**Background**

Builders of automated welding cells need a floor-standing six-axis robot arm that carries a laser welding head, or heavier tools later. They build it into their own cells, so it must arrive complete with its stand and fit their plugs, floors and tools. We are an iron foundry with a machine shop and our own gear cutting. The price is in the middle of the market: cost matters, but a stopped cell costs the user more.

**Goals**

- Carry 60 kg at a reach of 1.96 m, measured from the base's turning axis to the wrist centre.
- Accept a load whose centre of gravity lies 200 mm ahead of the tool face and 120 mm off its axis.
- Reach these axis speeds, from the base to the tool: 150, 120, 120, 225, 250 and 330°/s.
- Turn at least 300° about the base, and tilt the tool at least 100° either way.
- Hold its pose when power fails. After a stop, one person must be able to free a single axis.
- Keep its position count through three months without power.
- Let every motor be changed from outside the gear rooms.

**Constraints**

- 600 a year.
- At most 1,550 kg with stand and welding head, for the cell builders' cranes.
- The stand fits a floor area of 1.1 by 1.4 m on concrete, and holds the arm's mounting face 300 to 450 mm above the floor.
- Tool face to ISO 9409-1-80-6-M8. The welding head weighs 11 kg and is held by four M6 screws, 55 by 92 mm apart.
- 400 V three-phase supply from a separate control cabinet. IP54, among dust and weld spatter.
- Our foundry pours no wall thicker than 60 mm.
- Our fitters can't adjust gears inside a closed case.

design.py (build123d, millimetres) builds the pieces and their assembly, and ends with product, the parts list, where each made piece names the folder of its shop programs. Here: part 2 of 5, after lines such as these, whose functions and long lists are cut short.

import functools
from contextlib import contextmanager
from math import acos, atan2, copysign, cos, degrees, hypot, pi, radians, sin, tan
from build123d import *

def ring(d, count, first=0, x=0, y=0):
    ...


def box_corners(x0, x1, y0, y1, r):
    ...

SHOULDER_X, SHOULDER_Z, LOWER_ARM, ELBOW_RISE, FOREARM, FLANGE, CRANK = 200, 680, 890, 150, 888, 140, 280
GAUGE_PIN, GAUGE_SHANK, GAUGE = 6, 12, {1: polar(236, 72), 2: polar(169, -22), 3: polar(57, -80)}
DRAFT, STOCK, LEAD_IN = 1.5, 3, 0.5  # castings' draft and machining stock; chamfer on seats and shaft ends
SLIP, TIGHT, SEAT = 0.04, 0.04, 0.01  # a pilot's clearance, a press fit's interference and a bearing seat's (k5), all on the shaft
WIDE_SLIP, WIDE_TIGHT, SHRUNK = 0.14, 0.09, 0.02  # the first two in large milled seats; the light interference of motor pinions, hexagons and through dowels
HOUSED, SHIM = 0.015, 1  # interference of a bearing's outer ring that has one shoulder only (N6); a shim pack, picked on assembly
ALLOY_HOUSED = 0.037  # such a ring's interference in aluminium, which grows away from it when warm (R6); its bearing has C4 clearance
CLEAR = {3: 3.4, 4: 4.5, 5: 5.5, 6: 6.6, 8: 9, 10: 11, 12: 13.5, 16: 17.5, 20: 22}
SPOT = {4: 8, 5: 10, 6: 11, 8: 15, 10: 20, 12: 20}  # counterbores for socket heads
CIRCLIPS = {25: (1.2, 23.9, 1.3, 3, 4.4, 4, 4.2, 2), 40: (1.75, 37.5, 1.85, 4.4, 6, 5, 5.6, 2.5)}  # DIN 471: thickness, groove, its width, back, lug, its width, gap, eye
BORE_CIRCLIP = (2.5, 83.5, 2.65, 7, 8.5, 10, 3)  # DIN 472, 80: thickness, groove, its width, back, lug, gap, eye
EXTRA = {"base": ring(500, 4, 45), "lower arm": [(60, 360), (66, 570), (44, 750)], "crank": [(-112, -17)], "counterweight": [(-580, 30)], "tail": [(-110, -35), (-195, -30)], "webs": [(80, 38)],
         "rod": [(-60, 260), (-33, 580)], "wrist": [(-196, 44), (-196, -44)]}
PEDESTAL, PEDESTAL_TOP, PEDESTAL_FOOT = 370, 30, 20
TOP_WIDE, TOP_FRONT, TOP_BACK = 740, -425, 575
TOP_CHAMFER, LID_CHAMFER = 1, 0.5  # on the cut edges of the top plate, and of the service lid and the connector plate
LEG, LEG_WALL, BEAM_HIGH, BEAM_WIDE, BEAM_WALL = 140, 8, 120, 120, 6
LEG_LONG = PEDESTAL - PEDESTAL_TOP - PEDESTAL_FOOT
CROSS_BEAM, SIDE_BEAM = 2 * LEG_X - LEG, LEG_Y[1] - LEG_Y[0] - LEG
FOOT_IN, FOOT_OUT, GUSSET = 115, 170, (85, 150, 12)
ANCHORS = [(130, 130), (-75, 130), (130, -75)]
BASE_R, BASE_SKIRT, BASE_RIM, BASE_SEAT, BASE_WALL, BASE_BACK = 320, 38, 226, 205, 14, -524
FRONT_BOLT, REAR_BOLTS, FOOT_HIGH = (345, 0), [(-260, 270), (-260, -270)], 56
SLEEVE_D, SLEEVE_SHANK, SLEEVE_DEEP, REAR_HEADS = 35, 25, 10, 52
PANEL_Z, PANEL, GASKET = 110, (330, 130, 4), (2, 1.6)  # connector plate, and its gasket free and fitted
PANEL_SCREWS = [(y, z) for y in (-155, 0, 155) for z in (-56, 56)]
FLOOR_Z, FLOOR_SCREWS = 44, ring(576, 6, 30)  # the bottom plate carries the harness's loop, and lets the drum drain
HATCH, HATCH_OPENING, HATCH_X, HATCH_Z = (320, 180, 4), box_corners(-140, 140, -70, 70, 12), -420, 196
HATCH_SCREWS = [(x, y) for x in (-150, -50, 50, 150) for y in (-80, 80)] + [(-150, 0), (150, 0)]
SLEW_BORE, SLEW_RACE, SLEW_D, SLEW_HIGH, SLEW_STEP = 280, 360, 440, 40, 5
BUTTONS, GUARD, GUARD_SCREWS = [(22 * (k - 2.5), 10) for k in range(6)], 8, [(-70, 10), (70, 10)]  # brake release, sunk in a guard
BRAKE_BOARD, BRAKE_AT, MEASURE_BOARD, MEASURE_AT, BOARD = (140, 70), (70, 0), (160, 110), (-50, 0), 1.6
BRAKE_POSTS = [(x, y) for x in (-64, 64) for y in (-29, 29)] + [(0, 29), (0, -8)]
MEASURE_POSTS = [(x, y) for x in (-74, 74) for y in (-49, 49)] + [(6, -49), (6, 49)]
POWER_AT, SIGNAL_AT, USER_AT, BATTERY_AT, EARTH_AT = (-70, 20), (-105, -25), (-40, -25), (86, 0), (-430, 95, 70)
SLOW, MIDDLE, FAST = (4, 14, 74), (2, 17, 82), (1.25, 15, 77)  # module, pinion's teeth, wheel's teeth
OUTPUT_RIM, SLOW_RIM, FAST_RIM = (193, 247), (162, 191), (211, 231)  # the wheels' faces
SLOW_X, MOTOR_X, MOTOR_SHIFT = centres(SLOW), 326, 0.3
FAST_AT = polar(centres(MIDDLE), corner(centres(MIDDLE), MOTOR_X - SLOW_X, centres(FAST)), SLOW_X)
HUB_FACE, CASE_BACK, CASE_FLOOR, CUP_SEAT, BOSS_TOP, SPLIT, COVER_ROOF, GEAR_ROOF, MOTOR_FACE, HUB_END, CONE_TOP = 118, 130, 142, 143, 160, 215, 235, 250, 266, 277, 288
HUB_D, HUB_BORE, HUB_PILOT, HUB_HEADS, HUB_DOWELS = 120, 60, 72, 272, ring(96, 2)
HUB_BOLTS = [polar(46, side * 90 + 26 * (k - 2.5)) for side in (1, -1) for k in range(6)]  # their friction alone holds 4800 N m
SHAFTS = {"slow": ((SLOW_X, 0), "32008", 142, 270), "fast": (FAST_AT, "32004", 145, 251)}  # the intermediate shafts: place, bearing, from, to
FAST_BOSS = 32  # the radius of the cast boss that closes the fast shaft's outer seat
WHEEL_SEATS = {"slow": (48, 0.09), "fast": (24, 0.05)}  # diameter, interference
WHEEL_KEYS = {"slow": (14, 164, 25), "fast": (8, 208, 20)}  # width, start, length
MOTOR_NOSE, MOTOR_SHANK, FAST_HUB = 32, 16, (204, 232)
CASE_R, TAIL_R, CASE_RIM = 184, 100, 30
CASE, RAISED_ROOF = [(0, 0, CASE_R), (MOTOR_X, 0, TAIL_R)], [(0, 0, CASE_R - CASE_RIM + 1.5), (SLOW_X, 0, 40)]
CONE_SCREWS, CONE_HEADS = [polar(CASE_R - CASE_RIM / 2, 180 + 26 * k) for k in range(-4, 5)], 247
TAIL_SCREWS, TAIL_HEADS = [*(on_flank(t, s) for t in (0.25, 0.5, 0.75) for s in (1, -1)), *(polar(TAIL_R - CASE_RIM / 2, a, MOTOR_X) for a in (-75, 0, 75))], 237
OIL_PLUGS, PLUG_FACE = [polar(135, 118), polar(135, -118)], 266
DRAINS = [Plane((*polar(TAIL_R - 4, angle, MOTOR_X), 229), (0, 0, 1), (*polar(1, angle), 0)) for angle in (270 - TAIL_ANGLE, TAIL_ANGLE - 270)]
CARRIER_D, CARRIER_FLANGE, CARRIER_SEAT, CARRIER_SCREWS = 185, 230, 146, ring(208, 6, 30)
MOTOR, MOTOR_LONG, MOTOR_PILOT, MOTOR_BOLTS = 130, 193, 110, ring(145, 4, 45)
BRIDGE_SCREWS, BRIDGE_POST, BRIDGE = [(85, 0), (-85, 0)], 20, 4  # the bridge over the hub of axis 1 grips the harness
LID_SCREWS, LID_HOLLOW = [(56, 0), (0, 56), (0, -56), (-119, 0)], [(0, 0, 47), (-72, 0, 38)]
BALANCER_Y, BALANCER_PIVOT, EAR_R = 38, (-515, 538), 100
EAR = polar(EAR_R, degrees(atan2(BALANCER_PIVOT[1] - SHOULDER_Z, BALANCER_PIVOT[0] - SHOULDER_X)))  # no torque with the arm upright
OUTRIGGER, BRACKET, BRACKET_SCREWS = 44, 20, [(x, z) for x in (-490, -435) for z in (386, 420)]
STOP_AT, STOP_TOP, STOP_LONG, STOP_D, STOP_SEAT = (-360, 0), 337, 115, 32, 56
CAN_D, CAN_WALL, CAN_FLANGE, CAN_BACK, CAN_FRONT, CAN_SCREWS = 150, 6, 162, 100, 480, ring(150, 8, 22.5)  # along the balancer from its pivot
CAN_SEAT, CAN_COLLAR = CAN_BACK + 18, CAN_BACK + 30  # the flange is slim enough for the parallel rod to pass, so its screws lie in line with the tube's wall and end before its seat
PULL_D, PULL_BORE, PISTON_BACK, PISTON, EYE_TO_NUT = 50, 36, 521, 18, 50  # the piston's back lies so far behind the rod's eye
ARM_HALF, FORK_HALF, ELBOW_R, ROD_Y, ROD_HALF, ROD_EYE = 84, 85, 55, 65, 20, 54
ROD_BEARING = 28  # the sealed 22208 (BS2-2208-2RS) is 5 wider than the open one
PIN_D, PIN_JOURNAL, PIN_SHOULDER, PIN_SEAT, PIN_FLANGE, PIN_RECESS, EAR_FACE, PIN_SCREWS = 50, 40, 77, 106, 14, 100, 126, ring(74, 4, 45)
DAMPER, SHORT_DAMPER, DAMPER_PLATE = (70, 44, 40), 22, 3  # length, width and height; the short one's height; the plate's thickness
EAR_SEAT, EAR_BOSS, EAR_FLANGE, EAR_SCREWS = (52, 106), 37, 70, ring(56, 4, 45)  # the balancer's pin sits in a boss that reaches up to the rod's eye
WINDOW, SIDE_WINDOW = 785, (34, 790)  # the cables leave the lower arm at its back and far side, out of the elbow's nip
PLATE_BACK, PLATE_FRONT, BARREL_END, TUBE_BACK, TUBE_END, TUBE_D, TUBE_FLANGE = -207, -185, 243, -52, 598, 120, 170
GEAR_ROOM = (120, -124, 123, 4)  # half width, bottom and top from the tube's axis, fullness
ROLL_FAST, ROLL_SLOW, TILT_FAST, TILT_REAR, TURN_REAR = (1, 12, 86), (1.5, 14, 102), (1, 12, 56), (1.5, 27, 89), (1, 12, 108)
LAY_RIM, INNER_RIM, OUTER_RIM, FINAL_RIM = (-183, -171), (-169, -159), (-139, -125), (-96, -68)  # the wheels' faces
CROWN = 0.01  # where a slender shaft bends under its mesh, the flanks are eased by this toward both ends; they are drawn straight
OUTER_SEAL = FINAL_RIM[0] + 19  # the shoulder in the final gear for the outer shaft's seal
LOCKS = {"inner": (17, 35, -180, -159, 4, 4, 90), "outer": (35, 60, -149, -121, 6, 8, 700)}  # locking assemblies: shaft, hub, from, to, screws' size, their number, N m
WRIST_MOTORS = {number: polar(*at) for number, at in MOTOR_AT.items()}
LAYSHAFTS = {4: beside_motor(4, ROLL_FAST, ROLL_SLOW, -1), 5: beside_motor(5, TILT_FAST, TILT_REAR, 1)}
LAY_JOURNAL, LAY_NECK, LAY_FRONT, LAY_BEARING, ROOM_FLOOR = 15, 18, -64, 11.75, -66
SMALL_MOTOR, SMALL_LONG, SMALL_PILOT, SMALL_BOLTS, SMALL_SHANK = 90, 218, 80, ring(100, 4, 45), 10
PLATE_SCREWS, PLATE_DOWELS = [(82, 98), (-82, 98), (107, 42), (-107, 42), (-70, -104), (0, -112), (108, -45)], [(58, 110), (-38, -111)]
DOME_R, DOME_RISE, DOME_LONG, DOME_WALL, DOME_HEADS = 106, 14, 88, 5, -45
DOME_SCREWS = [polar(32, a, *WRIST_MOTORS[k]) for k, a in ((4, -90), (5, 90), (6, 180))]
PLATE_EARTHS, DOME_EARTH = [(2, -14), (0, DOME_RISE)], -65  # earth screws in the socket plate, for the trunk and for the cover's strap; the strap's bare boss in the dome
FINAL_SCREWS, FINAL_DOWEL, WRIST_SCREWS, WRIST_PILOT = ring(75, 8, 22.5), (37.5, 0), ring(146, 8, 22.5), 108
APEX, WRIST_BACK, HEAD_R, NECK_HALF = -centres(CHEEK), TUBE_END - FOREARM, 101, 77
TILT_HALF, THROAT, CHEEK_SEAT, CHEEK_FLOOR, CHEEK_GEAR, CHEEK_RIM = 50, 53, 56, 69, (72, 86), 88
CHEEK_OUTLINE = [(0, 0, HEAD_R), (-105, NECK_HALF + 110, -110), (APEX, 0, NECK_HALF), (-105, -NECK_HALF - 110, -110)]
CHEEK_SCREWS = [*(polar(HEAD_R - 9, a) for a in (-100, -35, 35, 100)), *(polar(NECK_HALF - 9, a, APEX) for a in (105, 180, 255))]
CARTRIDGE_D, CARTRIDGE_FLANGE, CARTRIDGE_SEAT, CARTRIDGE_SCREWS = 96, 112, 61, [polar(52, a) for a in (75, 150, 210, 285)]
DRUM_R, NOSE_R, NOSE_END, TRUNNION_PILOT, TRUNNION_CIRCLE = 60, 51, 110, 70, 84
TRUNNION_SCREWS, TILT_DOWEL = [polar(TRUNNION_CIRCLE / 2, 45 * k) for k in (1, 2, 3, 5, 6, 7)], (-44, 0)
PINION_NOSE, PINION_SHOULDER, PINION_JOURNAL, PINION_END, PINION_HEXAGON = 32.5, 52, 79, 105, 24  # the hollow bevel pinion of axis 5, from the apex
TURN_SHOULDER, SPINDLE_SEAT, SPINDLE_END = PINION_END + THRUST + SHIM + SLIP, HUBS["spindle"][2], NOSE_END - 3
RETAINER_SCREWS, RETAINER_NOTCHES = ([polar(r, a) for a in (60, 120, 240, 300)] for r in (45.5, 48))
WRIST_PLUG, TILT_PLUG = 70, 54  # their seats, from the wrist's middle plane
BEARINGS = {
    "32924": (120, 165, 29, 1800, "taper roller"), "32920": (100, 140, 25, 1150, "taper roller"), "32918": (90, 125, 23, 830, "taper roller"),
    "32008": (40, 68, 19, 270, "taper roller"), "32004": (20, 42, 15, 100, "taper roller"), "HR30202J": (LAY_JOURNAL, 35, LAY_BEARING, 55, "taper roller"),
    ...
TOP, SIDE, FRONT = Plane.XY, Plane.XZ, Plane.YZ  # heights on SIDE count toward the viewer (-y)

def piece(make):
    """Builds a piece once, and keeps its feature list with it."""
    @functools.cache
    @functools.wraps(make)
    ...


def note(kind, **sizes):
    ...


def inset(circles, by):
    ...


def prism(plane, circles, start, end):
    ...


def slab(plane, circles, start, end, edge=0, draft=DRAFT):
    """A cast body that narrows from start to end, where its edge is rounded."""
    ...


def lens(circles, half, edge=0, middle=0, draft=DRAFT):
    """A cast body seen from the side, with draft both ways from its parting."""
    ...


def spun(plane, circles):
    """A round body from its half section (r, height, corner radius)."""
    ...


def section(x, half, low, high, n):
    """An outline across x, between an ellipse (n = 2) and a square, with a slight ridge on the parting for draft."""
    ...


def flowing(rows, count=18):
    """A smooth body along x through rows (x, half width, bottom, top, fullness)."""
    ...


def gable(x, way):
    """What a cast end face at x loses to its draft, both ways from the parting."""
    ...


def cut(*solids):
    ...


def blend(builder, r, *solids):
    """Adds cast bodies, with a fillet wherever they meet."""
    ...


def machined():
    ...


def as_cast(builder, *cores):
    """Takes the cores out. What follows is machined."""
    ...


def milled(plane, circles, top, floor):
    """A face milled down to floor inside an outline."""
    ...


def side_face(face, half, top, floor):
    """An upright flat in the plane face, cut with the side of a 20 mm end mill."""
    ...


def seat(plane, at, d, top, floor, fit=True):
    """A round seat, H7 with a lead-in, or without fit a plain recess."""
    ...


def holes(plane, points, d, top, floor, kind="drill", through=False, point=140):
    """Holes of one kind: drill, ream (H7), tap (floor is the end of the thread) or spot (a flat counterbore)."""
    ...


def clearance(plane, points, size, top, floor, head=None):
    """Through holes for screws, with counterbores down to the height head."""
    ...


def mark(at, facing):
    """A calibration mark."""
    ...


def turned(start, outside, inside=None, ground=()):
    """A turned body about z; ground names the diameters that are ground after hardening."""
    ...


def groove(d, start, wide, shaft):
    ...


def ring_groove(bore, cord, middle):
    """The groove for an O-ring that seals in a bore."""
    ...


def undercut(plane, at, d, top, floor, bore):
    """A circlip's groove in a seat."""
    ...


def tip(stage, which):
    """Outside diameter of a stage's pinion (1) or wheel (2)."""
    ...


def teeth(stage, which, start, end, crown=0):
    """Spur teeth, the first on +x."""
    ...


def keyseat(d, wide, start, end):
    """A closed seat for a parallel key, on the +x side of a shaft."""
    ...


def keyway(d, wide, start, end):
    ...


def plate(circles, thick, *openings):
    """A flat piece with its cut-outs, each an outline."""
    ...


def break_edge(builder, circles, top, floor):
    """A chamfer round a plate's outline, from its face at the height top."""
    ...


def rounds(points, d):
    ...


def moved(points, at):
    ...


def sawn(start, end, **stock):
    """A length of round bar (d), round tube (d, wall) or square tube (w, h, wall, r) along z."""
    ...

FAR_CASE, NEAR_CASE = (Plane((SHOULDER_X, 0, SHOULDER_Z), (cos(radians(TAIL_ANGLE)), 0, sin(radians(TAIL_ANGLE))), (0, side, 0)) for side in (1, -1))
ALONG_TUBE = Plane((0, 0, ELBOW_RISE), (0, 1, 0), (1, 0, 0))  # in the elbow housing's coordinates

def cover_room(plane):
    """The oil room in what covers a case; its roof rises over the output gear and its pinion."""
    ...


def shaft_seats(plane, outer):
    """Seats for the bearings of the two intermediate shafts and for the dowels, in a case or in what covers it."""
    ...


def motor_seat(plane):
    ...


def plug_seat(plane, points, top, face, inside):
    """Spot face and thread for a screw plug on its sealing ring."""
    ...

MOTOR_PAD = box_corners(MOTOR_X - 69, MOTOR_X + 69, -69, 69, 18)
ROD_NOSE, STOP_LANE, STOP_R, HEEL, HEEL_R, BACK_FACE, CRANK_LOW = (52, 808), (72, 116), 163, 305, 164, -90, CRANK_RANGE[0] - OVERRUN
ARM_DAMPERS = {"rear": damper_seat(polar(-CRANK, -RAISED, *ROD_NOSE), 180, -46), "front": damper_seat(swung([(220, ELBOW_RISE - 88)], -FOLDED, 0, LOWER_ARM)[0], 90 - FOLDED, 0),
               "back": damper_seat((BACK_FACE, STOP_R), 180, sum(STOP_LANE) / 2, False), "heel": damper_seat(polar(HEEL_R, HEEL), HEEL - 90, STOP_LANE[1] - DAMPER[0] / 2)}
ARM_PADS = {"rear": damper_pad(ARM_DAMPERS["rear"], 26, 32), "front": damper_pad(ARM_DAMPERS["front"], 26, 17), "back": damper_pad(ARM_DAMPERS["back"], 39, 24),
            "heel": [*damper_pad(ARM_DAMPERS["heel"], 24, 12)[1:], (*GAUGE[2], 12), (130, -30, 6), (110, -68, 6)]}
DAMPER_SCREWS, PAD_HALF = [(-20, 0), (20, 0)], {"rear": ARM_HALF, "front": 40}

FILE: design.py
@piece
def make_gear_cover():
    with BuildPart() as cover:
        add(slab(TOP, inset(CASE, 1), SPLIT - STOCK, 246, 5))
        blend(cover, 6, spun(TOP, [(0, 240, 0), (178, 240, 0), (158, 245, 14), (96, CONE_TOP + STOCK - 8, 8), (0, CONE_TOP + STOCK, 0)]))
        blend(cover, 4, slab(TOP, [(SLOW_X, 0, 58)], 240, CONE_TOP - 5, 8, 10))  # boss over the slow shaft's bearing
        blend(cover, 6, slab(TOP, MOTOR_PAD, 240, MOTOR_FACE + STOCK, 2))
        add(slab(TOP, [(SLOW_X + 20, 0, 30), (MOTOR_X - 40, 0, 30)], 240, MOTOR_FACE - 4, 6, 10))
        add(slab(TOP, [(*FAST_AT, FAST_BOSS)], 240, MOTOR_FACE - 4, 6, 10))
        cut(*cover_room(TOP), slab(TOP, [(0, 0, 72)], GEAR_ROOF - 1, CONE_TOP + STOCK, draft=2))
        as_cast(cover)
        milled(TOP, inset(CASE, -4), SPLIT - STOCK, SPLIT)
        seat(TOP, (0, 0), 165, GEAR_ROOF, HUB_END + SHIM)
        seat(TOP, (0, 0), 150, HUB_END + SHIM, CONE_TOP + 1)
        shaft_seats(TOP, True)
        seat(TOP, (0, 0), 230, CONE_TOP + STOCK, CONE_TOP, fit=False)
        motor_seat(TOP)
        clearance(TOP, CONE_SCREWS, 10, 262, SPLIT, CONE_HEADS)
        clearance(TOP, TAIL_SCREWS, 10, 255, SPLIT, TAIL_HEADS)
        gauge = FAR_CASE.to_local_coords(Vector(SHOULDER_X + GAUGE[2][0], 0, SHOULDER_Z + GAUGE[2][1]))
        holes(TOP, [(gauge.X, gauge.Y)], SPOT[10], 262, CONE_HEADS, "spot")
        holes(TOP, [(gauge.X, gauge.Y)], GAUGE_SHANK, CONE_HEADS, SPLIT, through=True)  # the gauge pin of axis 2 passes through the rim, outside the oil room
        for drain in DRAINS:
            side_face(drain, 32, SPLIT, 247)
            holes(drain, [(0, 0)], 16, 0, -CASE_RIM, "tap")
        plug_seat(TOP, OIL_PLUGS, 283, PLUG_FACE, GEAR_ROOF)
        machined()
    return cover.part


@piece
def make_motor_lid():
    with BuildPart() as lid:
        add(slab(TOP, box_corners(-130, MOTOR / 2, -MOTOR / 2, MOTOR / 2, 18), -2, 16, 7, 3))
        cut(slab(TOP, LID_HOLLOW, -2, 10, 4, 5))
        as_cast(lid)
        milled(TOP, box_corners(-140, 75, -75, 75, 12), -2, 0)
        clearance(TOP, LID_SCREWS, 5, 16, 0, 9)
        machined()
    return lid.part


@piece
def make_lower_arm():
    with BuildPart() as arm:
        add(lens([(40, 20, 135), (62, 215, 109), (-88, 138, -41), (0, 0, 120)], HUB_FACE + STOCK, 12))
        add(prism(FRONT, [(-130, -140, 0), (130, -140, 0), (130, 130, 0), (76, 340, 0), (-76, 340, 0), (-130, 130, 0)], -150, 200), mode=Mode.INTERSECT)  # the legs run out into the shaft
        ear = prism(SIDE, [(*EAR, EAR_BOSS)], -EAR_SEAT[0], -FORK_HALF - 1)
        add([ear, slab(SIDE, [(*EAR, EAR_BOSS)], -FORK_HALF - 1, -HUB_FACE - 1, 4)])
        add(lens([(63, 185, 104), (108, 664, 27), (-12, 562, 27)], ARM_HALF + 2, 20))
        blend(arm, 6, lens([(30, 520, 58), (73, 645, 58), (0, LOWER_ARM, ELBOW_R), (-219, 745, -200)], ARM_HALF - 5, 18))  # narrower neck, above a slanting step
        blend(arm, 4, lens([(0, LOWER_ARM, 47)], ARM_HALF + STOCK))
        pads = [slab(SIDE, ARM_PADS[which], wide + 2 - STOP_LANE[1], -STOP_LANE[1] - 1, 1, 0) for which, wide in (("back", DAMPER[1]), ("heel", DAMPER[0]))]
        add([*(lens(ARM_PADS[which], half, 2, draft=0) for which, half in PAD_HALF.items()), *pads])  # cores form them, so the dampers' plates lie flat
        add(lens(box_corners(160, 188, 66, 122, 6), 50, 3))  # pad for a spirit level
        fork = lens([(-200, -160, 10), (110, -160, 10), (128, 60, 28), (100, 165, 45), (-200, 240, 10)], FORK_HALF, 4).cut(*pads, ear)
        hollow = lens([(63, 200, 92), (72, 640, 48), (31, 792, 38)], ARM_HALF - 15, 12)
        windows = [prism(FRONT, [(0, WINDOW, 28)], -90, 30), prism(SIDE, [(*SIDE_WINDOW, 20)], -100, -50)]  # cable ways
        as_cast(arm, fork, hollow, *windows, prism(SIDE, [(*EAR, 15)], -50, -130), prism(SIDE, [(0, LOWER_ARM, 26)], -100, 100), lens([(0, 0, 86)], 75, 0, 75), lens([(0, 0, 32)], 75, 0, -75))
        for side in (1, -1):
            milled(SIDE, [(30, 30, 180)], side * (HUB_FACE + STOCK), side * HUB_FACE)
            seat(SIDE, (0, LOWER_ARM), 104, side * (ARM_HALF + STOCK), side * (ARM_HALF + 1), fit=False)
            seat(SIDE, (0, LOWER_ARM), 68, side * (ARM_HALF + 1), side * 58)
            seat(SIDE, (0, LOWER_ARM), 61, side * 58, side * 46, fit=False)
            holes(SIDE, EXTRA["lower arm"], 8, side * (ARM_HALF + 2), side * (ARM_HALF - 15), "tap", through=True)
        seat(SIDE, (0, 0), 190, HUB_FACE, 96)
        seat(SIDE, (0, 0), 180, 96, FORK_HALF - 1, fit=False)
        seat(SIDE, (0, 0), HUB_PILOT, -HUB_FACE, -HUB_FACE + 6)
        seat(SIDE, EAR, 2 * EAR_BOSS + 2, -HUB_FACE, -EAR_SEAT[1], fit=False)
        seat(SIDE, EAR, 40, -EAR_SEAT[1], 1 - EAR_SEAT[0])
        holes(SIDE, moved(EAR_SCREWS, EAR), 5, -EAR_SEAT[1], 12 - EAR_SEAT[1], "tap")
        holes(SIDE, HUB_BOLTS, 12, -HUB_FACE, -FORK_HALF, "tap", through=True)
        holes(SIDE, HUB_DOWELS, 10, -HUB_FACE, -HUB_FACE + 15, "ream")
        for plane in ARM_DAMPERS.values():
            holes(plane, DAMPER_SCREWS, 6, 0, -11, "tap")
        holes(SIDE, [GAUGE[2]], GAUGE_PIN, -STOP_LANE[1] - 1, 14 - STOP_LANE[1], "ream")
        holes(SIDE, moved([GAUGE[3]], (0, LOWER_ARM)), GAUGE_PIN, 5 - ARM_HALF, 15 - ARM_HALF, "ream")
        machined()
    return arm.part


WEIGHT_HOLLOW = [(-408, 104, 12), (-558, 180, 12), (-588, 60, 12), (-572, -38, 12), (-532, -62, 12)]  # walls of 60 at most
CRANK_WEB = [(0, 0, 74), (-176, -31, 36)]


@piece
def make_crank():
    """Seen from the side, with the rod's pin on -x. The counterweight lies outside the lanes of rod and lower arm."""
    inner, lane = 40, 92
    with BuildPart() as crank:
        add(slab(SIDE, CRANK_WEB, FORK_HALF - 5, inner, 6))
        add(slab(SIDE, [(0, 0, 60)], FORK_HALF - 5, HUB_FACE + STOCK))
        blend(crank, 6, slab(SIDE, inset(CRANK_WEB[1:], 2), lane, inner + 20))
        add(slab(SIDE, [(-177, -27, 40), (-CRANK, 0, 62), (-410, 72, 30), (-470, -30, 20), (-CRANK - 10, -8, 58)], lane, EAR_FACE, 6))
        blend(crank, 6, slab(SIDE, [(-372, 112, 26), (-578, 220, 24), (-340, 58, 300), (-612, -46, 26), (-532, -106, 26)], lane, 260, 18))
        as_cast(crank, prism(SIDE, [(0, 0, 30)], 20, 140), prism(SIDE, [(*CRANK_WEB[1][:2], 15)], 20, 140), slab(SIDE, WEIGHT_HOLLOW, lane, 220, 6))
        seat(SIDE, (0, 0), 132, HUB_FACE + STOCK, HUB_FACE, fit=False)
        seat(SIDE, (0, 0), HUB_PILOT, HUB_FACE, HUB_FACE - 6)
        holes(SIDE, HUB_BOLTS, 12, HUB_FACE, HUB_FACE - 30, "tap")
        holes(SIDE, HUB_DOWELS, 10, HUB_FACE, HUB_FACE - 15, "ream")
        pin_seat((-CRANK, 0), 1, lane)
        holes(SIDE, EXTRA["crank"], 8, FORK_HALF - 5, inner, "tap", through=True)
        holes(SIDE, EXTRA["counterweight"], 8, 260, 220, "tap", through=True)
        machined()
    return crank.part


def pin_seat(at, side, inner):
    """Recess, bore and screws for a flanged pivot pin."""
    seat(SIDE, at, PIN_RECESS, side * EAR_FACE, side * PIN_SEAT)
    seat(SIDE, at, PIN_D, side * PIN_SEAT, side * (inner - 1))
    holes(SIDE, moved(PIN_SCREWS, at), 8, side * PIN_SEAT, side * inner, "tap", through=True)


@piece
def make_parallel_rod():
    """Bowed backward, so that it clears the lower arm at both ends of axis 3."""
    with BuildPart() as rod:
        add(lens([(0, 0, ROD_EYE), (125, 250, -150), (-105, 560, 100), (48, 790, -55), (0, LOWER_ARM, ROD_EYE), (-10, 800, 55), (-262, 570, -200), (50, 270, 150)], ROD_HALF - 2, 6))
        blend(rod, 2.5, *(lens([(0, z, ROD_EYE - 5)], ROD_HALF + STOCK) for z in (0, LOWER_ARM)))
        add(lens([(ROD_NOSE[0] - 8, ROD_NOSE[1] - 12, 8), (ROD_NOSE[0] - 8, ROD_NOSE[1] + 14, 8), (20, 850, 8), (-20, 800, 8)], ROD_HALF - 4, 4))  # the nose for the rear damper
        flute = [(-38, 110, 15), (125, 252, -168), (-105, 560, 84), (-35, 790, 12), (-262, 570, -216), (50, 270, 132)]
        cut(*(slab(SIDE, flute, side * (ROD_HALF - 1), side * 8, 3, 20) for side in (1, -1)))
        as_cast(rod, *(prism(SIDE, [(0, z, 32)], -40, 40) for z in (0, LOWER_ARM)))
        for z in (0, LOWER_ARM):
            for side in (1, -1):
                seat(SIDE, (0, z), 110, side * (ROD_HALF + STOCK), side * ROD_HALF, fit=False)
            seat(SIDE, (0, z), 80, ROD_HALF, PIN_SHOULDER - ROD_BEARING - ROD_Y)
            undercut(SIDE, (0, z), BORE_CIRCLIP[1], PIN_SHOULDER - ROD_Y + BORE_CIRCLIP[2], PIN_SHOULDER - ROD_Y, 80)
            seat(SIDE, (0, z), 72, PIN_SHOULDER - ROD_BEARING - ROD_Y, -ROD_HALF - 1)
        holes(SIDE, EXTRA["rod"], 8, 8, -8, "tap", through=True)
        machined()
    return rod.part


@piece
def make_elbow_housing():
    gap, lift = ARM_HALF + 4, Pos(0, 0, ELBOW_RISE)
    with BuildPart() as housing:
        add(lift * flowing([(PLATE_FRONT - STOCK, *GEAR_ROOM), (-75, *GEAR_ROOM), (30, 93, -93, 93, 2.3), (BARREL_END + STOCK + 1, 87, -87, 87, 2)]))
        cut(gable(BARREL_END + STOCK + 0.2, 1))
        blend(housing, 6, lens([(4, 6, 58), (200, 150, 14), (185, 178, 14), (-70, 178, 14)], 99, 9))  # webs from the ears to the barrel
        blend(housing, 6, lens([(0, 0, 66), (-20, 62, 30), (-110, 50, 20)], EAR_FACE, 8))
        add(slab(SIDE, [(-4, -2, 60), (-197, 46, -30), (-CRANK, 0, 62), (-150, 225, 300)], gap - 10, EAR_FACE - 4, 10))  # tail, to the rod
        add(slab(SIDE, [(-CRANK, 0, 59)], gap - 5, EAR_FACE, 3))
        half, low, high, n = GEAR_ROOM
        room = lift * Solid.extrude(Face(section(PLATE_FRONT - 40, half - 10, low + 10, high - 10, n)), (ROOM_FLOOR - PLATE_FRONT + 40, 0, 0))
        room = room.cut(*(prism(ALONG_TUBE, [(y, z, 9), (y * 1.15, z * 1.15, 13)], PLATE_FRONT - 50, -60) for y, z in PLATE_SCREWS + PLATE_DOWELS))
        barrel = spun(ALONG_TUBE, [(0, -80, 0), (57, -80, 0), (57, -18, 0), (74, 0, 0), (74, 175, 0), (64, 192, 0), (64, 290, 0), (0, 290, 0)])
        between = prism(SIDE, [(-360, -90, 0), (190, -90, 0), (190, 50, 0), (32, 56, 0), (0, 0, 60), (-64, 20, 0), (-200, 20, 0), (-200, 70, 0), (-360, 70, 0)], -gap, gap)
        as_cast(housing, between, prism(SIDE, box_corners(-200, -140, 15, 31, 0), 70, gap), room, barrel)
        milled(ALONG_TUBE, box_corners(-128, 128, -132, 132, 50), PLATE_FRONT - STOCK, PLATE_FRONT)
        seat(ALONG_TUBE, (0, 0), 125, ROOM_FLOOR, TUBE_BACK + 23)
        for at, room_d in ((LAYSHAFTS[4], tip(ROLL_FAST, 2) + 4), (LAYSHAFTS[5], 72)):
            seat(ALONG_TUBE, at, room_d, PLATE_FRONT, -146, fit=False)  # room for the wheel
            seat(ALONG_TUBE, at, 35, ROOM_FLOOR, LAY_FRONT + LAY_BEARING)
            seat(ALONG_TUBE, at, 29, LAY_FRONT + LAY_BEARING, LAY_FRONT + LAY_BEARING + 1.5, fit=False)
        seat(ALONG_TUBE, (0, 0), 186, BARREL_END + STOCK + 1, BARREL_END, fit=False)
        seat(ALONG_TUBE, (0, 0), 150, BARREL_END, 230)
        seat(ALONG_TUBE, (0, 0), 140, 230, 203)
        for at, side in (((0, 0), 1), ((0, 0), -1), ((-CRANK, 0), 1)):
            pin_seat(at, side, gap)
        holes(ALONG_TUBE, PLATE_SCREWS, 8, PLATE_FRONT, PLATE_FRONT + 19, "tap")
        holes(ALONG_TUBE, PLATE_DOWELS, 8, PLATE_FRONT, PLATE_FRONT + 10, "ream")
        holes(SIDE, EXTRA["tail"], 8, EAR_FACE - 4, gap, "tap", through=True)
        for side in (1, -1):
            holes(SIDE, EXTRA["webs"], 8, side * 99, side * gap, "tap", through=True)
        holes(SIDE, [GAUGE[3]], GAUGE_PIN, -EAR_FACE, -gap, "ream", through=True)
        mark((BARREL_END, 81, ELBOW_RISE), (1, 0, 0))
        holes(SIDE, [HOLDER_AT], 20, 101, 97, "spot")
        holes(SIDE, [HOLDER_AT], 10, 97, 81, "tap")
        machined()
    return housing.part


HOLDER_AT = (95, 85)


@piece
def make_motor_plate():
    half, low, high, n = GEAR_ROOM
    with BuildPart() as wall:
        add(Solid.make_loft([section(PLATE_BACK - 2, half - 1, low + 1, high - 1, n), section(PLATE_FRONT + 2, *GEAR_ROOM)], ruled=True))
        as_cast(wall)
        for top, floor in ((PLATE_FRONT + 2, PLATE_FRONT), (PLATE_BACK - 2, PLATE_BACK)):
            milled(FRONT, box_corners(-130, 130, -134, 134, 12), top, floor)
        for at, d, deep in (((0, 0), 35 - ALLOY_HOUSED, 10), *((at, 35, LAY_BEARING + SHIM) for at in LAYSHAFTS.values())):
            seat(FRONT, at, d, PLATE_FRONT, PLATE_FRONT - deep)
            seat(FRONT, at, 30, PLATE_FRONT - deep, PLATE_FRONT - deep - (2.5 if at == (0, 0) else 1.5), fit=False)
        holes(FRONT, PLATE_DOWELS, 8, PLATE_FRONT, PLATE_FRONT - 11, "ream")
        for at in WRIST_MOTORS.values():
            seat(FRONT, at, SMALL_PILOT, PLATE_BACK, PLATE_BACK + 4)
            holes(FRONT, [at], 21, PLATE_BACK + 4, PLATE_FRONT, through=True)
            holes(FRONT, moved(SMALL_BOLTS, at), 6, PLATE_BACK, PLATE_BACK + 14, "tap")
        clearance(FRONT, PLATE_SCREWS, 8, PLATE_BACK, PLATE_FRONT, PLATE_BACK + 8.5)
        holes(FRONT, WRIST_OIL, 16, PLATE_BACK, PLATE_FRONT, "tap", through=True)
        machined()
    return wall.part


WRIST_OIL = [(72, 62), (38, -102)]  # filler and drain


CHIN_HALF = 46
CHIN = box_corners(-CHIN_HALF, CHIN_HALF, -131, -50, 15)


def dome(by):
    r, deep = DOME_R - by, DOME_LONG - by
    return Pos(0, DOME_RISE) * spun(TOP, [(0, -deep, 0), (DOME_R - 62, 58 - DOME_LONG, 58 - by), (r, 2, 0), (0, 2, 0)])


@piece
def make_rear_cover():
    """The connection box behind the wrist motors, with a chin for the two sockets; its dome points to -z."""
    with BuildPart() as cover:
        blend(cover, 6, dome(0), slab(TOP, CHIN, 2, -46, 8, 2))
        add([slab(TOP, [(*at, 10)], 0, -66, 2) for at in DOME_SCREWS])
        room = dome(DOME_WALL).fuse(slab(TOP, inset(CHIN, DOME_WALL), 2, DOME_WALL - 46, 4, 2))
        cut(room.cut(*(slab(TOP, [(x, y, 12), (x * 1.2, y * 1.2, 14)], -DOME_LONG, 2, draft=2) for x, y in DOME_SCREWS), slab(TOP, [(0, DOME_RISE, 9)], -DOME_LONG, DOME_EARTH + 2, draft=2)))
        as_cast(cover)
        seat(TOP, (0, DOME_RISE), 30, DOME_EARTH + 2, DOME_EARTH, fit=False)
        holes(TOP, [(0, DOME_RISE)], 6, DOME_EARTH, DOME_EARTH - 13, "tap")
        milled(TOP, box_corners(-116, 116, -141, 130, 12), 2, 0)
        holes(TOP, DOME_SCREWS, 9, -78, DOME_HEADS, "spot")  # close round the heads, which leaves a blunter edge on the dome's flank
        clearance(TOP, DOME_SCREWS, 5, DOME_HEADS, 0)
        machined()
    return cover.part


@piece
def make_arm_tube():
    steps = [(90 + 2 * SEAT, TUBE_BACK + 25), (96, 200), (100 + 2 * SEAT, 228), (TUBE_D, BARREL_END + 2), (TUBE_D + 1, TUBE_END - 18), (TUBE_FLANGE, TUBE_END)]
    with BuildPart() as tube:
        turned(TUBE_BACK, steps, [(60, TUBE_BACK + 8), (52, TUBE_END - 8), (WRIST_PILOT, TUBE_END)], ground=(90 + 2 * SEAT, 100 + 2 * SEAT, TUBE_D))
        core = spun(TOP, [(0, TUBE_BACK - 60, 0), (27, TUBE_BACK - 60, 0), (27, 0, 0), (36, 30, 0), (36, 230, 0), (47, 270, 0), (47, TUBE_END + 60, 0), (0, TUBE_END + 60, 0)])
        cut(core)
        note("core", core=core)
        holes(TOP, FINAL_SCREWS, 6, TUBE_BACK, TUBE_BACK + 17, "tap")
        holes(TOP, [FINAL_DOWEL], 8, TUBE_BACK, TUBE_BACK + 10, "ream")
        clearance(TOP, WRIST_SCREWS, 8, TUBE_END, TUBE_END - 18)
        holes(TOP, [(0, 73)], 8, TUBE_END, TUBE_END - 10, "ream")
        mark(((TUBE_D + 1) / 2, 0, BARREL_END + 8), (1, 0, 0))
    return tube.part


NECK_FLAT = 74.5  # half the width over the flats at the neck's two holes

@piece
def make_wrist_housing():
    with BuildPart() as housing:
        add(lens(CHEEK_OUTLINE, CHEEK_RIM + STOCK))
        blend(housing, 6, flowing([(WRIST_BACK + 10, 76, -75, 75, 2.2), (-190, 83, -74.5, 74.5, 3.6), (APEX + 5, 84, -74, 74, 4)], 10))
        blend(housing, 6, spun(FRONT, [(0, WRIST_BACK - STOCK - 1, 0), (TUBE_FLANGE / 2 + 1, WRIST_BACK - STOCK - 1, 0), (TUBE_FLANGE / 2 - 3, WRIST_BACK + 18, 4), (0, WRIST_BACK + 26, 0)]))
        cut(gable(WRIST_BACK - STOCK - 0.2, -1))
        add(lens(box_corners(WRIST_BACK + 1, WRIST_BACK + 21, -104, -70, 5), 16, 3))  # lug for a spirit level
        add(lens([(WRIST_BACK + 12, 0, 7), (APEX - NECK_HALF + 8, 0, 7)], CHEEK_RIM - 2, 2))  # the cover's rib runs on along the neck
        throat = prism(SIDE, [(-134, 117, 0), (-DRUM_R - 4, 9, 0), (-DRUM_R - 4, -9, 0), (-134, -117, 0), (130, -117, 0), (130, 117, 0)], -THROAT, THROAT)
        pockets = [slab(SIDE, inset(CHEEK_OUTLINE, 16), side * (CHEEK_RIM + STOCK), side * CHEEK_FLOOR) for side in (1, -1)]
        passage = spun(FRONT, [(0, WRIST_BACK - 40, 0), (48, WRIST_BACK - 40, 0), (48, -270, 0), (60, -255, 0), (60, -222, 0), (48, -206, 0), (32, -206, 0), (32, APEX - 20, 0), (0, APEX - 20, 0)])
        cut(*pockets)
        cut(*(slab(SIDE, [(*at, 9.5)], side * 84, side * NECK_FLAT, 2, 12) for at in EXTRA["wrist"] for side in (1, -1)))  # flats for the drill to start on
        as_cast(housing, throat, passage, prism(SIDE, [(APEX, 0, 44)], -100, 100), prism(SIDE, [(0, 0, 55)], -100, 100))
        for side in (1, -1):
            milled(SIDE, [(0, 0, HEAD_R + 6), (APEX, 0, NECK_HALF + 8)], side * (CHEEK_RIM + STOCK), side * CHEEK_RIM)
            seat(SIDE, (0, 0), 125, side * CHEEK_FLOOR, side * CHEEK_SEAT)
            seat(SIDE, (0, 0), 118, side * CHEEK_SEAT, side * (THROAT - 1), fit=False)
            seat(SIDE, (APEX, 0), CARTRIDGE_FLANGE + 0.5, side * CHEEK_FLOOR, side * CARTRIDGE_SEAT, fit=False)
            seat(SIDE, (APEX, 0), CARTRIDGE_D, side * CARTRIDGE_SEAT, side * 36)
            seat(SIDE, (APEX, 0), CARTRIDGE_D - 1, side * 36, -side, fit=False)
            holes(SIDE, CHEEK_SCREWS, 5, side * CHEEK_RIM, side * (CHEEK_RIM - 11), "tap")
            holes(SIDE, moved(CARTRIDGE_SCREWS, (APEX, 0)), 4, side * CARTRIDGE_SEAT, side * (CARTRIDGE_SEAT - 10), "tap")
            holes(SIDE, EXTRA["wrist"], 8.5, side * NECK_FLAT, 0, through=True)
            plug_seat(TOP, [(APEX, 0)], side * (NECK_HALF + 1), side * WRIST_PLUG, side * 44)
        seat(FRONT, (0, 0), TUBE_FLANGE + 12, WRIST_BACK - STOCK - 1, WRIST_BACK, fit=False)
        seat(FRONT, (0, 0), WRIST_PILOT, WRIST_BACK, WRIST_BACK + 21)
        seat(FRONT, (0, 0), 72, -206, APEX - PINION_SHOULDER)
        holes(FRONT, WRIST_SCREWS, 8, WRIST_BACK, WRIST_BACK + 15, "tap")
        holes(FRONT, [(0, 73)], 8, WRIST_BACK, WRIST_BACK + 11, "ream")
        mark((HEAD_R - 1, THROAT + 6, 0), (1, 0, 0))
        machined()
    return housing.part


@piece
def make_wrist_cover():
    with BuildPart() as cover:
        add(slab(TOP, inset(CHEEK_OUTLINE, 2.3), -2, 8, 3, 3))
        blend(cover, 4, slab(TOP, [(0, 0, 80)], 6, 13, 3, 20), slab(TOP, [(-60, 0, 9), (APEX - 45, 0, 7)], 6, 11, 2, 25))
        cut(slab(TOP, [(0, 0, 72)], -2, 6, 3, 10))
        as_cast(cover)
        milled(TOP, box_corners(APEX - NECK_HALF - 10, HEAD_R + 10, -HEAD_R - 10, HEAD_R + 10, 12), -2, 0)
        clearance(TOP, CHEEK_SCREWS, 5, 9, 0, 4)
        machined()
    return cover.part


@piece
def make_tilt_housing():
    with BuildPart() as housing:
        add(lens([(0, 0, DRUM_R)], TILT_HALF + STOCK, 3))
        add(spun(FRONT, [(0, 20, 0), (NOSE_R - 3, 20, 0), (NOSE_R, NOSE_END + STOCK - 1, 0), (0, NOSE_END + STOCK + 1, 0)]))
        as_cast(housing, spun(FRONT, [(0, -38, 0), (26, -28, 10), (39, 18, 0), (39, 34, 0), (35, 38, 0), (35, NOSE_END + 50, 0), (0, NOSE_END + 50, 0)]), slab(SIDE, [(0, 0, 32)], 0, 80))
        seat(FRONT, (0, 0), 2 * NOSE_R + 12, NOSE_END + STOCK + 1, NOSE_END, fit=False)
        seat(FRONT, (0, 0), 80, NOSE_END, SPINDLE_SEAT)
        seat(FRONT, (0, 0), 74.5, SPINDLE_SEAT, 33, fit=False)
        holes(FRONT, RETAINER_SCREWS, 5, NOSE_END, NOSE_END - 14, "tap")
        for side, floor in ((1, 20), (-1, TILT_HALF - 6)):
            seat(SIDE, (0, 0), 2 * DRUM_R + 10, side * (TILT_HALF + STOCK), side * TILT_HALF, fit=False)
            seat(SIDE, (0, 0), TRUNNION_PILOT, side * TILT_HALF, side * floor)
            holes(SIDE, TRUNNION_SCREWS, 6, side * TILT_HALF, side * (TILT_HALF - 12), "tap")
            plug_seat(TOP, [(0, 0)], side * DRUM_R, side * TILT_PLUG, side * 34)
        holes(SIDE, [TILT_DOWEL], 8, -TILT_HALF, 10 - TILT_HALF, "ream")
        mark((HEAD_R + 4, NOSE_R, 0), (0, 1, 0))
        machined()
    return housing.part


# ================================================================ pedestal and base fittings
PEDESTAL_BOLTS = [(y, -x) for x, y in (FRONT_BOLT, *REAR_BOLTS)]


@piece
def make_pedestal_top():
    with BuildPart() as top:
        corners = box_corners(-TOP_WIDE / 2, TOP_WIDE / 2, TOP_FRONT, TOP_BACK, 12)
        plate(corners, PEDESTAL_TOP)
        break_edge(top, corners, PEDESTAL_TOP, PEDESTAL_TOP - TOP_CHAMFER)
        break_edge(top, corners, 0, TOP_CHAMFER)
        holes(TOP, PEDESTAL_BOLTS[1:], SLEEVE_SHANK, PEDESTAL_TOP, PEDESTAL_TOP - 5.5, "ream", point=118)
        holes(TOP, PEDESTAL_BOLTS, 20, PEDESTAL_TOP, 0, "tap", through=True)
    return top.part


@piece
def make_pedestal_leg():
    with BuildPart() as leg:
        sawn(0, LEG_LONG, w=LEG, h=LEG, wall=LEG_WALL, r=10)
    return leg.part


@piece
def make_cross_beam():
    with BuildPart() as beam:
        sawn(0, CROSS_BEAM, w=BEAM_WIDE, h=BEAM_HIGH, wall=BEAM_WALL, r=10)
    return beam.part


@piece
def make_side_beam():
    with BuildPart() as beam:
        sawn(0, SIDE_BEAM, w=BEAM_WIDE, h=BEAM_HIGH, wall=BEAM_WALL, r=10)
    return beam.part


@piece
def make_foot_plate():
    with BuildPart() as foot:
        plate(box_corners(-FOOT_IN, FOOT_OUT, -FOOT_IN, FOOT_OUT, 22), PEDESTAL_FOOT, *rounds(ANCHORS, CLEAR[20]), [(0, 0, 20)])  # the middle hole vents the leg
    return foot.part


@piece
def make_gusset():
    wide, high, thick = GUSSET
    with BuildPart() as gusset:
        plate([(0, 0, 0), (wide, 0, 0), (wide, 18, 0), (18, high, 0), (0, high, 0)], thick)
    return gusset.part


@piece
def make_guide_sleeve():
    with BuildPart() as sleeve:
        turned(-5, [(SLEEVE_SHANK + TIGHT, 0), (SLEEVE_D - SLIP, SLEEVE_DEEP - 1)], [(20.5, SLEEVE_DEEP - 1)])
    return sleeve.part


POWER_SCREWS, SOCKET_SCREWS = [(x, y) for x in (-51.5, 51.5) for y in (-16, 16)], ring(35, 4, 45)  # size 16 B housing; size 18 flange


@piece
def make_connector_plate():
    wide, high, thick = PANEL
    with BuildPart() as panel:
        corners = box_corners(-wide / 2, wide / 2, -high / 2, high / 2, 8)
        plate(corners, thick, moved(box_corners(-43, 43, -17.5, 17.5, 3), POWER_AT),
              *rounds([SIGNAL_AT, USER_AT], 25), *rounds(PANEL_SCREWS, CLEAR[5]), *rounds(moved(BUTTONS, BRAKE_AT), 10))
        break_edge(panel, corners, thick, thick - LID_CHAMFER)
        break_edge(panel, corners, 0, LID_CHAMFER)
        holes(TOP, moved(POWER_SCREWS, POWER_AT) + moved(GUARD_SCREWS, BRAKE_AT), 4, thick, 0, "tap", through=True)
        holes(TOP, moved(SOCKET_SCREWS, SIGNAL_AT) + moved(SOCKET_SCREWS, USER_AT), 3, thick, 0, "tap", through=True)
        holes(TOP, moved(BRAKE_POSTS, BRAKE_AT), 4.2, thick, 0, "ream", through=True)
    return panel.part


@piece
def make_panel_gasket():
    wide, high, _ = PANEL
    with BuildPart() as sheet:
        plate(box_corners(-wide / 2, wide / 2, -high / 2, high / 2, 8), GASKET[0], box_corners(-145, 145, -46, 46, 10), *rounds(PANEL_SCREWS, 12))  # a washer in each hole limits the squeeze
    return sheet.part


@piece
def make_button_guard():
    with BuildPart() as guard:
        plate(moved(box_corners(-77, 77, -14, 14, 6), (0, BUTTONS[0][1])), GUARD, *rounds(BUTTONS, 16))
        holes(TOP, GUARD_SCREWS, CLEAR[4], GUARD, 0, through=True)
    return guard.part


BATTERY_POSTS = moved([(-42, 0), (42, 0)], BATTERY_AT)


@piece
def make_service_lid():
    wide, high, thick = HATCH
    with BuildPart() as lid:
        corners = box_corners(-wide / 2, wide / 2, -high / 2, high / 2, 8)
        plate(corners, thick, *rounds(HATCH_SCREWS, CLEAR[5]))
        break_edge(lid, corners, thick, thick - LID_CHAMFER)
        break_edge(lid, corners, 0, LID_CHAMFER)
        holes(TOP, moved(MEASURE_POSTS, MEASURE_AT) + BATTERY_POSTS, 4.2, thick, 0, "ream", through=True)
    return lid.part


@piece
def make_lid_gasket():
    wide, high, _ = HATCH
    with BuildPart() as sheet:
        plate(box_corners(-wide / 2, wide / 2, -high / 2, high / 2, 8), GASKET[0], HATCH_OPENING, *rounds(HATCH_SCREWS, 12))
    return sheet.part


@piece
def make_bottom_plate():
    with BuildPart() as bottom:
        plate([(0, 0, BASE_R - BASE_WALL - 4)], 2, *rounds(FLOOR_SCREWS, CLEAR[6]))
    return bottom.part


def bare_board(size, posts):
    with BuildPart() as board:
        Box(*size, BOARD, align=(Align.CENTER, Align.CENTER, Align.MIN))
        with Locations(*posts):
            Hole(1.6)
    return board.part


@piece
def make_brake_board():
    return bare_board(BRAKE_BOARD, BRAKE_POSTS)


@piece
def make_measurement_board():
    return bare_board(MEASURE_BOARD, MEASURE_POSTS)


@piece
def make_cable_bridge():
    with BuildPart() as bridge:
        plate([circle for at in BRIDGE_SCREWS for circle in ((*at, 11), (0, 0, 42))], BRIDGE, [(0, 0, HUB_BORE / 2)], *rounds(BRIDGE_SCREWS, CLEAR[6]))
    return bridge.part


@piece
def make_stop_pin():
    """It has no shoulder to crack at: the drive's peak bends it to 385 MPa, and in a crash it yields, takes up 2 kJ and is replaced."""
    with BuildPart() as pin:
        turned(-STOP_LONG, [(STOP_D + 2 * TIGHT, STOP_SEAT)])
    return pin.part


# ================================================================ gear train of axes 1 to 3
CARRIER_RING, CAP_RING = (CARRIER_D, 3, 134), (150, 2, HUB_END + 6)  # O-rings: the bore that they seal in, cord, height
WEB = (86, 126, 16)  # the output gear's forged recesses: from and to radius, depth


def web_recesses(extra=0):
    inner, outer, deep = WEB
    lean = (deep + extra) * tan(radians(10))
    return [spun(TOP, [(inner + 4, face - side * (deep - 4), 4), (outer - 4, face - side * (deep - 4), 4), (outer + lean, face + side * extra, 0), (inner - lean, face + side * extra, 0)][::side])
            for face, side in zip(OUTPUT_RIM, (-1, 1))]


@piece
def make_output_gear():
    """A lip seal runs on the collar round the bolts' heads, so that bore and bolt holes stay dry."""
    wide = BEARINGS["32924"][2]
    with BuildPart() as gear:
        turned(HUB_FACE - 5, [(HUB_PILOT - SLIP, HUB_FACE), (HUB_D + SEAT, CUP_SEAT + wide), (132, OUTPUT_RIM[0]), (tip(SLOW, 2), OUTPUT_RIM[1]), (132, HUB_END - wide), (HUB_D + SEAT, CONE_TOP)],
               [(HUB_BORE, HUB_HEADS), (112, CONE_TOP)], ground=(HUB_PILOT - SLIP, HUB_D + SEAT))
        cut(*web_recesses(STOCK))
        for end in (HUB_HEADS, HUB_FACE):
            clearance(TOP, HUB_BOLTS, 12, end, (HUB_FACE + HUB_HEADS) / 2)
        holes(TOP, HUB_DOWELS, 10, HUB_FACE, HUB_FACE + 16, "ream")
        teeth(SLOW, 2, *OUTPUT_RIM)
    return gear.part


@piece
def make_centring_disc():
    """Ties the fixed gear of axis 1 to the bore of the slewing bearing. Both fits are tight and ground in one holding, so the pinion orbits the gear's own centre."""
    rim, bore, top = SLEW_BORE + TIGHT, HUB_D + SEAT - TIGHT, CASE_BACK - 4
    with BuildPart() as disc:
        turned(HUB_FACE - 10, [(rim, top)], [(SLEW_BORE - 24, HUB_FACE + 0.5), (bore, top)], ground=(rim, bore))
    return disc.part


def pinion_shaft(which, *steps):
    """An intermediate shaft: steps between two journals, and the seat for its wheel's key."""
    (_, number, start, end), (wide, first, long) = SHAFTS[which], WHEEL_KEYS[which]
    journal, _, high, *_ = BEARINGS[number]
    turned(start, [(journal + SEAT, start + high), *steps, (journal + SEAT, end)], ground=(journal + SEAT, sum(WHEEL_SEATS[which])))
    keyseat(WHEEL_SEATS[which][0], wide, first, first + long)


@piece
def make_slow_shaft():
    start, end = SLOW_RIM[1], OUTPUT_RIM[1] + 1
    with BuildPart() as shaft:
        pinion_shaft("slow", (sum(WHEEL_SEATS["slow"]), start), (tip(SLOW, 1), end), (47, GEAR_ROOF + 1))
        teeth(SLOW, 1, start, end)
    return shaft.part


@piece
def make_slow_wheel():
    (start, end), bore = SLOW_RIM, WHEEL_SEATS["slow"][0]
    with BuildPart() as wheel:
        turned(start, [(tip(MIDDLE, 2), end)], [(bore, end)], ground=(bore,))
        keyway(bore, WHEEL_KEYS["slow"][0], start, end)
        teeth(MIDDLE, 2, start, end)
    return wheel.part


@piece
def make_fast_shaft():
    start, end = SLOW_RIM[0] - 1, SLOW_RIM[1] + 1
    with BuildPart() as shaft:
        pinion_shaft("fast", (26, start), (tip(MIDDLE, 1), end), (28, FAST_HUB[0]), (sum(WHEEL_SEATS["fast"]), COVER_ROOF + 1))
        teeth(MIDDLE, 1, start, end)
    return shaft.part


@piece
def make_fast_wheel():
    (start, end), bore = FAST_HUB, WHEEL_SEATS["fast"][0]
    with BuildPart() as wheel:
        turned(start, [(44, FAST_RIM[0]), (tip(FAST, 2), FAST_RIM[1]), (44, end)], [(bore, end)], ground=(bore,))
        keyway(bore, WHEEL_KEYS["fast"][0], start, end)
        teeth(FAST, 2, *FAST_RIM)
    return wheel.part


@piece
def make_motor_pinion():
    start, end = FAST_RIM[0] - 1, MOTOR_FACE - MOTOR_NOSE
    with BuildPart() as pinion:
        turned(start, [(tip(FAST, 1), end), (MOTOR_SHANK + SHRUNK, MOTOR_FACE + 8)], ground=(MOTOR_SHANK + SHRUNK,))
        teeth(FAST, 1, start, end)
    return pinion.part


@piece
def make_bearing_carrier():
    """Holds the inner bearing and seal of output 3, and carries the lower arm's near leg."""
    with BuildPart() as carrier:
        turned(96, [(150 + SEAT, 116), (160, 121), (CARRIER_D - WIDE_SLIP, CARRIER_SEAT), (CARRIER_FLANGE, BOSS_TOP)], [(126, 127), (150, CUP_SEAT), (165, BOSS_TOP)], ground=(150 + SEAT, 165))
        ring_groove(*CARRIER_RING)
        clearance(TOP, CARRIER_SCREWS, 8, BOSS_TOP, CARRIER_SEAT, BOSS_TOP - 8.5)
    return carrier.part


@piece
def make_hub_cap():
    with BuildPart() as cap:
        turned(HUB_END + 2, [(150 + WIDE_TIGHT, CONE_TOP), (184, CONE_TOP + 7)], [(140, CONE_TOP + 2), (0, CONE_TOP + 7)])
        ring_groove(*CAP_RING)
    return cap.part


@piece
def make_pivot_pin():
    with BuildPart() as pin:
        turned(PIN_SHOULDER - ROD_BEARING - 6, [(PIN_JOURNAL + SEAT, PIN_SHOULDER + SHIM), (PIN_D - SLIP, PIN_SEAT), (PIN_RECESS - 2, PIN_SEAT + PIN_FLANGE)], ground=(PIN_JOURNAL + SEAT, PIN_D - SLIP))
        groove(CIRCLIPS[40][1], PIN_SHOULDER - ROD_BEARING - CIRCLIPS[40][2], CIRCLIPS[40][2], PIN_JOURNAL)
        clearance(TOP, PIN_SCREWS, 8, PIN_SEAT + PIN_FLANGE, PIN_SEAT, PIN_SEAT + 6)
    return pin.part


# ================================================================ balancer
@piece
def make_balancer_tube():
    with BuildPart() as tube:
        sawn(CAN_SEAT, CAN_FRONT + 6, d=CAN_D, wall=CAN_WALL)
    return tube.part


@piece
def make_balancer_flange():
    with BuildPart() as flange:
        turned(CAN_BACK, [(CAN_FLANGE, CAN_COLLAR)], [(CAN_D - 2 * CAN_WALL, CAN_SEAT), (CAN_D + 0.5, CAN_COLLAR)])
        holes(TOP, CAN_SCREWS, 6, CAN_BACK, CAN_BACK + 12, "tap")
    return flange.part


@piece
def make_balancer_end_wall():
    with BuildPart() as wall:
        turned(CAN_FRONT, [(CAN_D - 2 * CAN_WALL - 0.5, CAN_FRONT + 6), (CAN_D, CAN_FRONT + 18)], [(58, CAN_FRONT + 18)])
    return wall.part


@piece
def make_balancer_back():
    with BuildPart() as back:
        turned(EYE_TO_NUT, [(56, CAN_BACK - 15), (CAN_FLANGE, CAN_BACK), (CAN_D - 2 * CAN_WALL - 0.2, CAN_BACK + 4)], [(0, 84), (31, CAN_BACK + 4)])
        holes(TOP, [(0, 0)], 24, EYE_TO_NUT, 84, "tap", through=True)
        clearance(TOP, CAN_SCREWS, 6, CAN_BACK - 15, CAN_BACK)
        holes(TOP, [(50, 0)], 5, CAN_BACK - 15, CAN_BACK + 4, through=True)  # vent
    return back.part


GUIDE_END = 430


@piece
def make_guide_tube():
    with BuildPart() as tube:
        sawn(84, GUIDE_END, d=32, wall=3)
        ground_ends(32, (31 + TIGHT, 84, CAN_BACK + 5), (31 + TIGHT, GUIDE_END - 25, GUIDE_END))
    return tube.part


def ground_ends(bar, *ends):
    for d, start, end in ends:
        cut(spun(TOP, box_corners(d / 2, bar / 2 + 1, start, end, 0)))
    note("ground", rounds=ends)


def nosed_end(bar, nose, *seats):
    """The end of a long shaft: from its nose (diameter, place) a lead-in cone rises to each ground seat (diameter, from, to)."""
    profile = [(nose[0] / 2, nose[1]), *((d / 2, z) for d, *ends in seats for z in ends)]
    cut(spun(TOP, [(r, z, 0) for r, z in [*profile, (bar / 2 + 1, profile[-1][1]), (bar / 2 + 1, nose[1])][::-1]]))
    note("nose", profile=profile, bar=bar)
    note("ground", rounds=seats)


@piece
def make_guide_bush():
    with BuildPart() as bush:
        turned(GUIDE_END - 25, [(PULL_BORE - 0.5, GUIDE_END)], [(31, GUIDE_END)])
    return bush.part


@piece
def make_guide_ring():
    with BuildPart() as guide:
        turned(CAN_FRONT - 3, [(64, CAN_FRONT), (58 + TIGHT, CAN_FRONT + 20)], [(PULL_D + 0.3, CAN_FRONT + 20)])
    return guide.part


@piece
def make_piston():
    with BuildPart() as piston:
        turned(-PISTON_BACK, [(132, PISTON - PISTON_BACK)], [(38, 12 - PISTON_BACK), (PULL_D + 0.3, PISTON - PISTON_BACK)])
    return piston.part


@piece
def make_piston_bush():
    with BuildPart() as bush:
        turned(-PISTON_BACK, [(38 + TIGHT, 12 - PISTON_BACK)], [(32.3, 12 - PISTON_BACK)])
    return bush.part


@piece
def make_pull_rod():
    with BuildPart() as rod:
        sawn(12 - PISTON_BACK, -EYE_TO_NUT - 40, d=PULL_D, wall=(PULL_D - PULL_BORE) / 2)
    return rod.part


@piece
def make_rod_plug():
    with BuildPart() as plug:
        turned(-EYE_TO_NUT - 48, [(PULL_BORE - 0.5, -EYE_TO_NUT - 40), (PULL_D - 1, -EYE_TO_NUT)])
        holes(TOP, [(0, 0)], 24, -EYE_TO_NUT, -EYE_TO_NUT - 48, "tap", through=True)
    return plug.part


def bracket(tapped):
    (x0, z0), (x1, z1) = BRACKET_SCREWS[0], BRACKET_SCREWS[-1]
    with BuildPart() as cheek:
        plate([(*BALANCER_PIVOT, 40), (x0, z0, 22), (x1, z0, 18), (x1, z1, 18)], BRACKET)
        holes(TOP, [BALANCER_PIVOT], 25, BRACKET, 0, "ream", through=True)
        holes(TOP, BRACKET_SCREWS, 12 if tapped else CLEAR[12], BRACKET, 0, "tap" if tapped else "drill", through=True)
    return cheek.part


@piece
def make_near_bracket():
    return bracket(False)


@piece
def make_far_bracket():
    return bracket(True)


@piece
def make_bracket_pin():
    half = OUTRIGGER / 2 + BRACKET
    with BuildPart() as pin:
        turned(-half - 6, [(25 - SLIP, half), (34, half + 5)])
        groove(CIRCLIPS[25][1], -half - 1.4, CIRCLIPS[25][2], 25)
    return pin.part


@piece
def make_eye_spacer():
    with BuildPart() as spacer:
        turned(10.1, [(32, OUTRIGGER / 2)], [(25.2, OUTRIGGER / 2)])
    return spacer.part


@piece
def make_ear_pin():
    """The springs' 12.8 kN press 35 MPa on the edge of its seat, against 90 from the fit; four screws hold its flange."""
    shank = 40 + 1.5 * TIGHT
    with BuildPart() as pin:
        turned(BALANCER_Y - 16, [(25 - SLIP, BALANCER_Y + 10.1), (34, EAR_SEAT[0] - 1), (shank, EAR_SEAT[1]), (EAR_FLANGE, HUB_FACE - 0.5)], ground=(shank,))
        groove(CIRCLIPS[25][1], BALANCER_Y - 11.4, CIRCLIPS[25][2], 25)
        clearance(TOP, EAR_SCREWS, 5, HUB_FACE - 0.5, EAR_SEAT[1], EAR_SEAT[1] + 6)
    return pin.part


# ================================================================ drives of the wrist
@piece
def make_wrist_pinion():
    start, end = LAY_RIM[0] - 1, INNER_RIM[1]
    with BuildPart() as pinion:
        turned(PLATE_BACK - 2, [(SMALL_SHANK + SHRUNK, start), (tip(ROLL_FAST, 1), end)], ground=(SMALL_SHANK + SHRUNK,))
        teeth(ROLL_FAST, 1, start, end)
    return pinion.part


def between_bearings(*steps, ground=()):
    """A layshaft, with its journals in the motor plate and in the floor of the gear room."""
    rear, front = LAY_JOURNAL + SEAT, LAY_JOURNAL - SEAT  # the front cone is a push fit (g5), clamped against its shoulder by the bearings' preload
    turned(PLATE_FRONT - LAY_BEARING, [(rear, PLATE_FRONT), *steps, (LAY_NECK, LAY_FRONT), (front, LAY_FRONT + LAY_BEARING)], ground=(rear, front, *ground))


@piece
def make_long_pinion():
    """The layshaft of axis 5: the motor drives its rear rim, and its front one drives the outer shaft."""
    start, end = OUTER_RIM[0] - 1, OUTER_RIM[1] + 1
    with BuildPart() as pinion:
        between_bearings((20, LAY_RIM[0]), (tip(TILT_FAST, 2), LAY_RIM[1]), (tip(TILT_REAR, 1), end), (26, FINAL_RIM[0] - 4))
        groove(36, start - 22, 22, tip(TILT_REAR, 1))  # the hob's run-out
        teeth(TILT_FAST, 2, *LAY_RIM)
        teeth(TILT_REAR, 1, start, end)
    return pinion.part


@piece
def make_layshaft():
    start, end = FINAL_RIM[0] - 1, FINAL_RIM[1] + 1
    with BuildPart() as shaft:
        between_bearings((17.5 + TIGHT, INNER_RIM[1]), (tip(ROLL_SLOW, 1), end), ground=(17.5 + TIGHT,))
        groove(LAY_NECK, start - 22, 22, tip(ROLL_SLOW, 1))  # the hob's run-out
        keyseat(17.5, 5, -180, -162)
        teeth(ROLL_SLOW, 1, start, end, CROWN)
    return shaft.part


@piece
def make_lay_wheel():
    with BuildPart() as wheel:
        turned(LAY_RIM[0], [(tip(ROLL_FAST, 2), LAY_RIM[1]), (32, INNER_RIM[1])], [(17.5, INNER_RIM[1])], ground=(17.5,))
        keyway(17.5, 5, LAY_RIM[0], INNER_RIM[1])
        teeth(ROLL_FAST, 2, *LAY_RIM)
    return wheel.part


@piece
def make_final_gear():
    start, end = FINAL_RIM
    with BuildPart() as gear:
        turned(start, [(tip(ROLL_SLOW, 2), end), (100, TUBE_BACK - SHIM), (89.5, TUBE_BACK), (60 - SLIP, TUBE_BACK + 7)], [(55 - HOUSED, start + 10), (50, OUTER_SEAL), (47, TUBE_BACK + 7)], ground=(60 - SLIP, 55 - HOUSED, 50))
        holes(TOP, [FINAL_DOWEL], 8, TUBE_BACK, TUBE_BACK - 11, "ream")
        clearance(TOP, FINAL_SCREWS, 6, start, TUBE_BACK, -78)
        teeth(ROLL_SLOW, 2, start, end)
    return gear.part


@piece
def make_outer_wheel():
    _, bore, start, end, *_ = LOCKS["outer"]
    with BuildPart() as wheel:
        turned(start, [(88, OUTER_RIM[0]), (tip(TILT_REAR, 2), OUTER_RIM[1]), (88, end)], [(bore, end)], ground=(bore,))
        teeth(TILT_REAR, 2, *OUTER_RIM)
    return wheel.part


@piece
def make_inner_wheel():
    _, bore, start, end, *_ = LOCKS["inner"]
    with BuildPart() as wheel:
        turned(start, [(56, INNER_RIM[0]), (tip(TURN_REAR, 2), end)], [(bore, end)], ground=(bore,))
        teeth(TURN_REAR, 2, *INNER_RIM, CROWN)
    return wheel.part
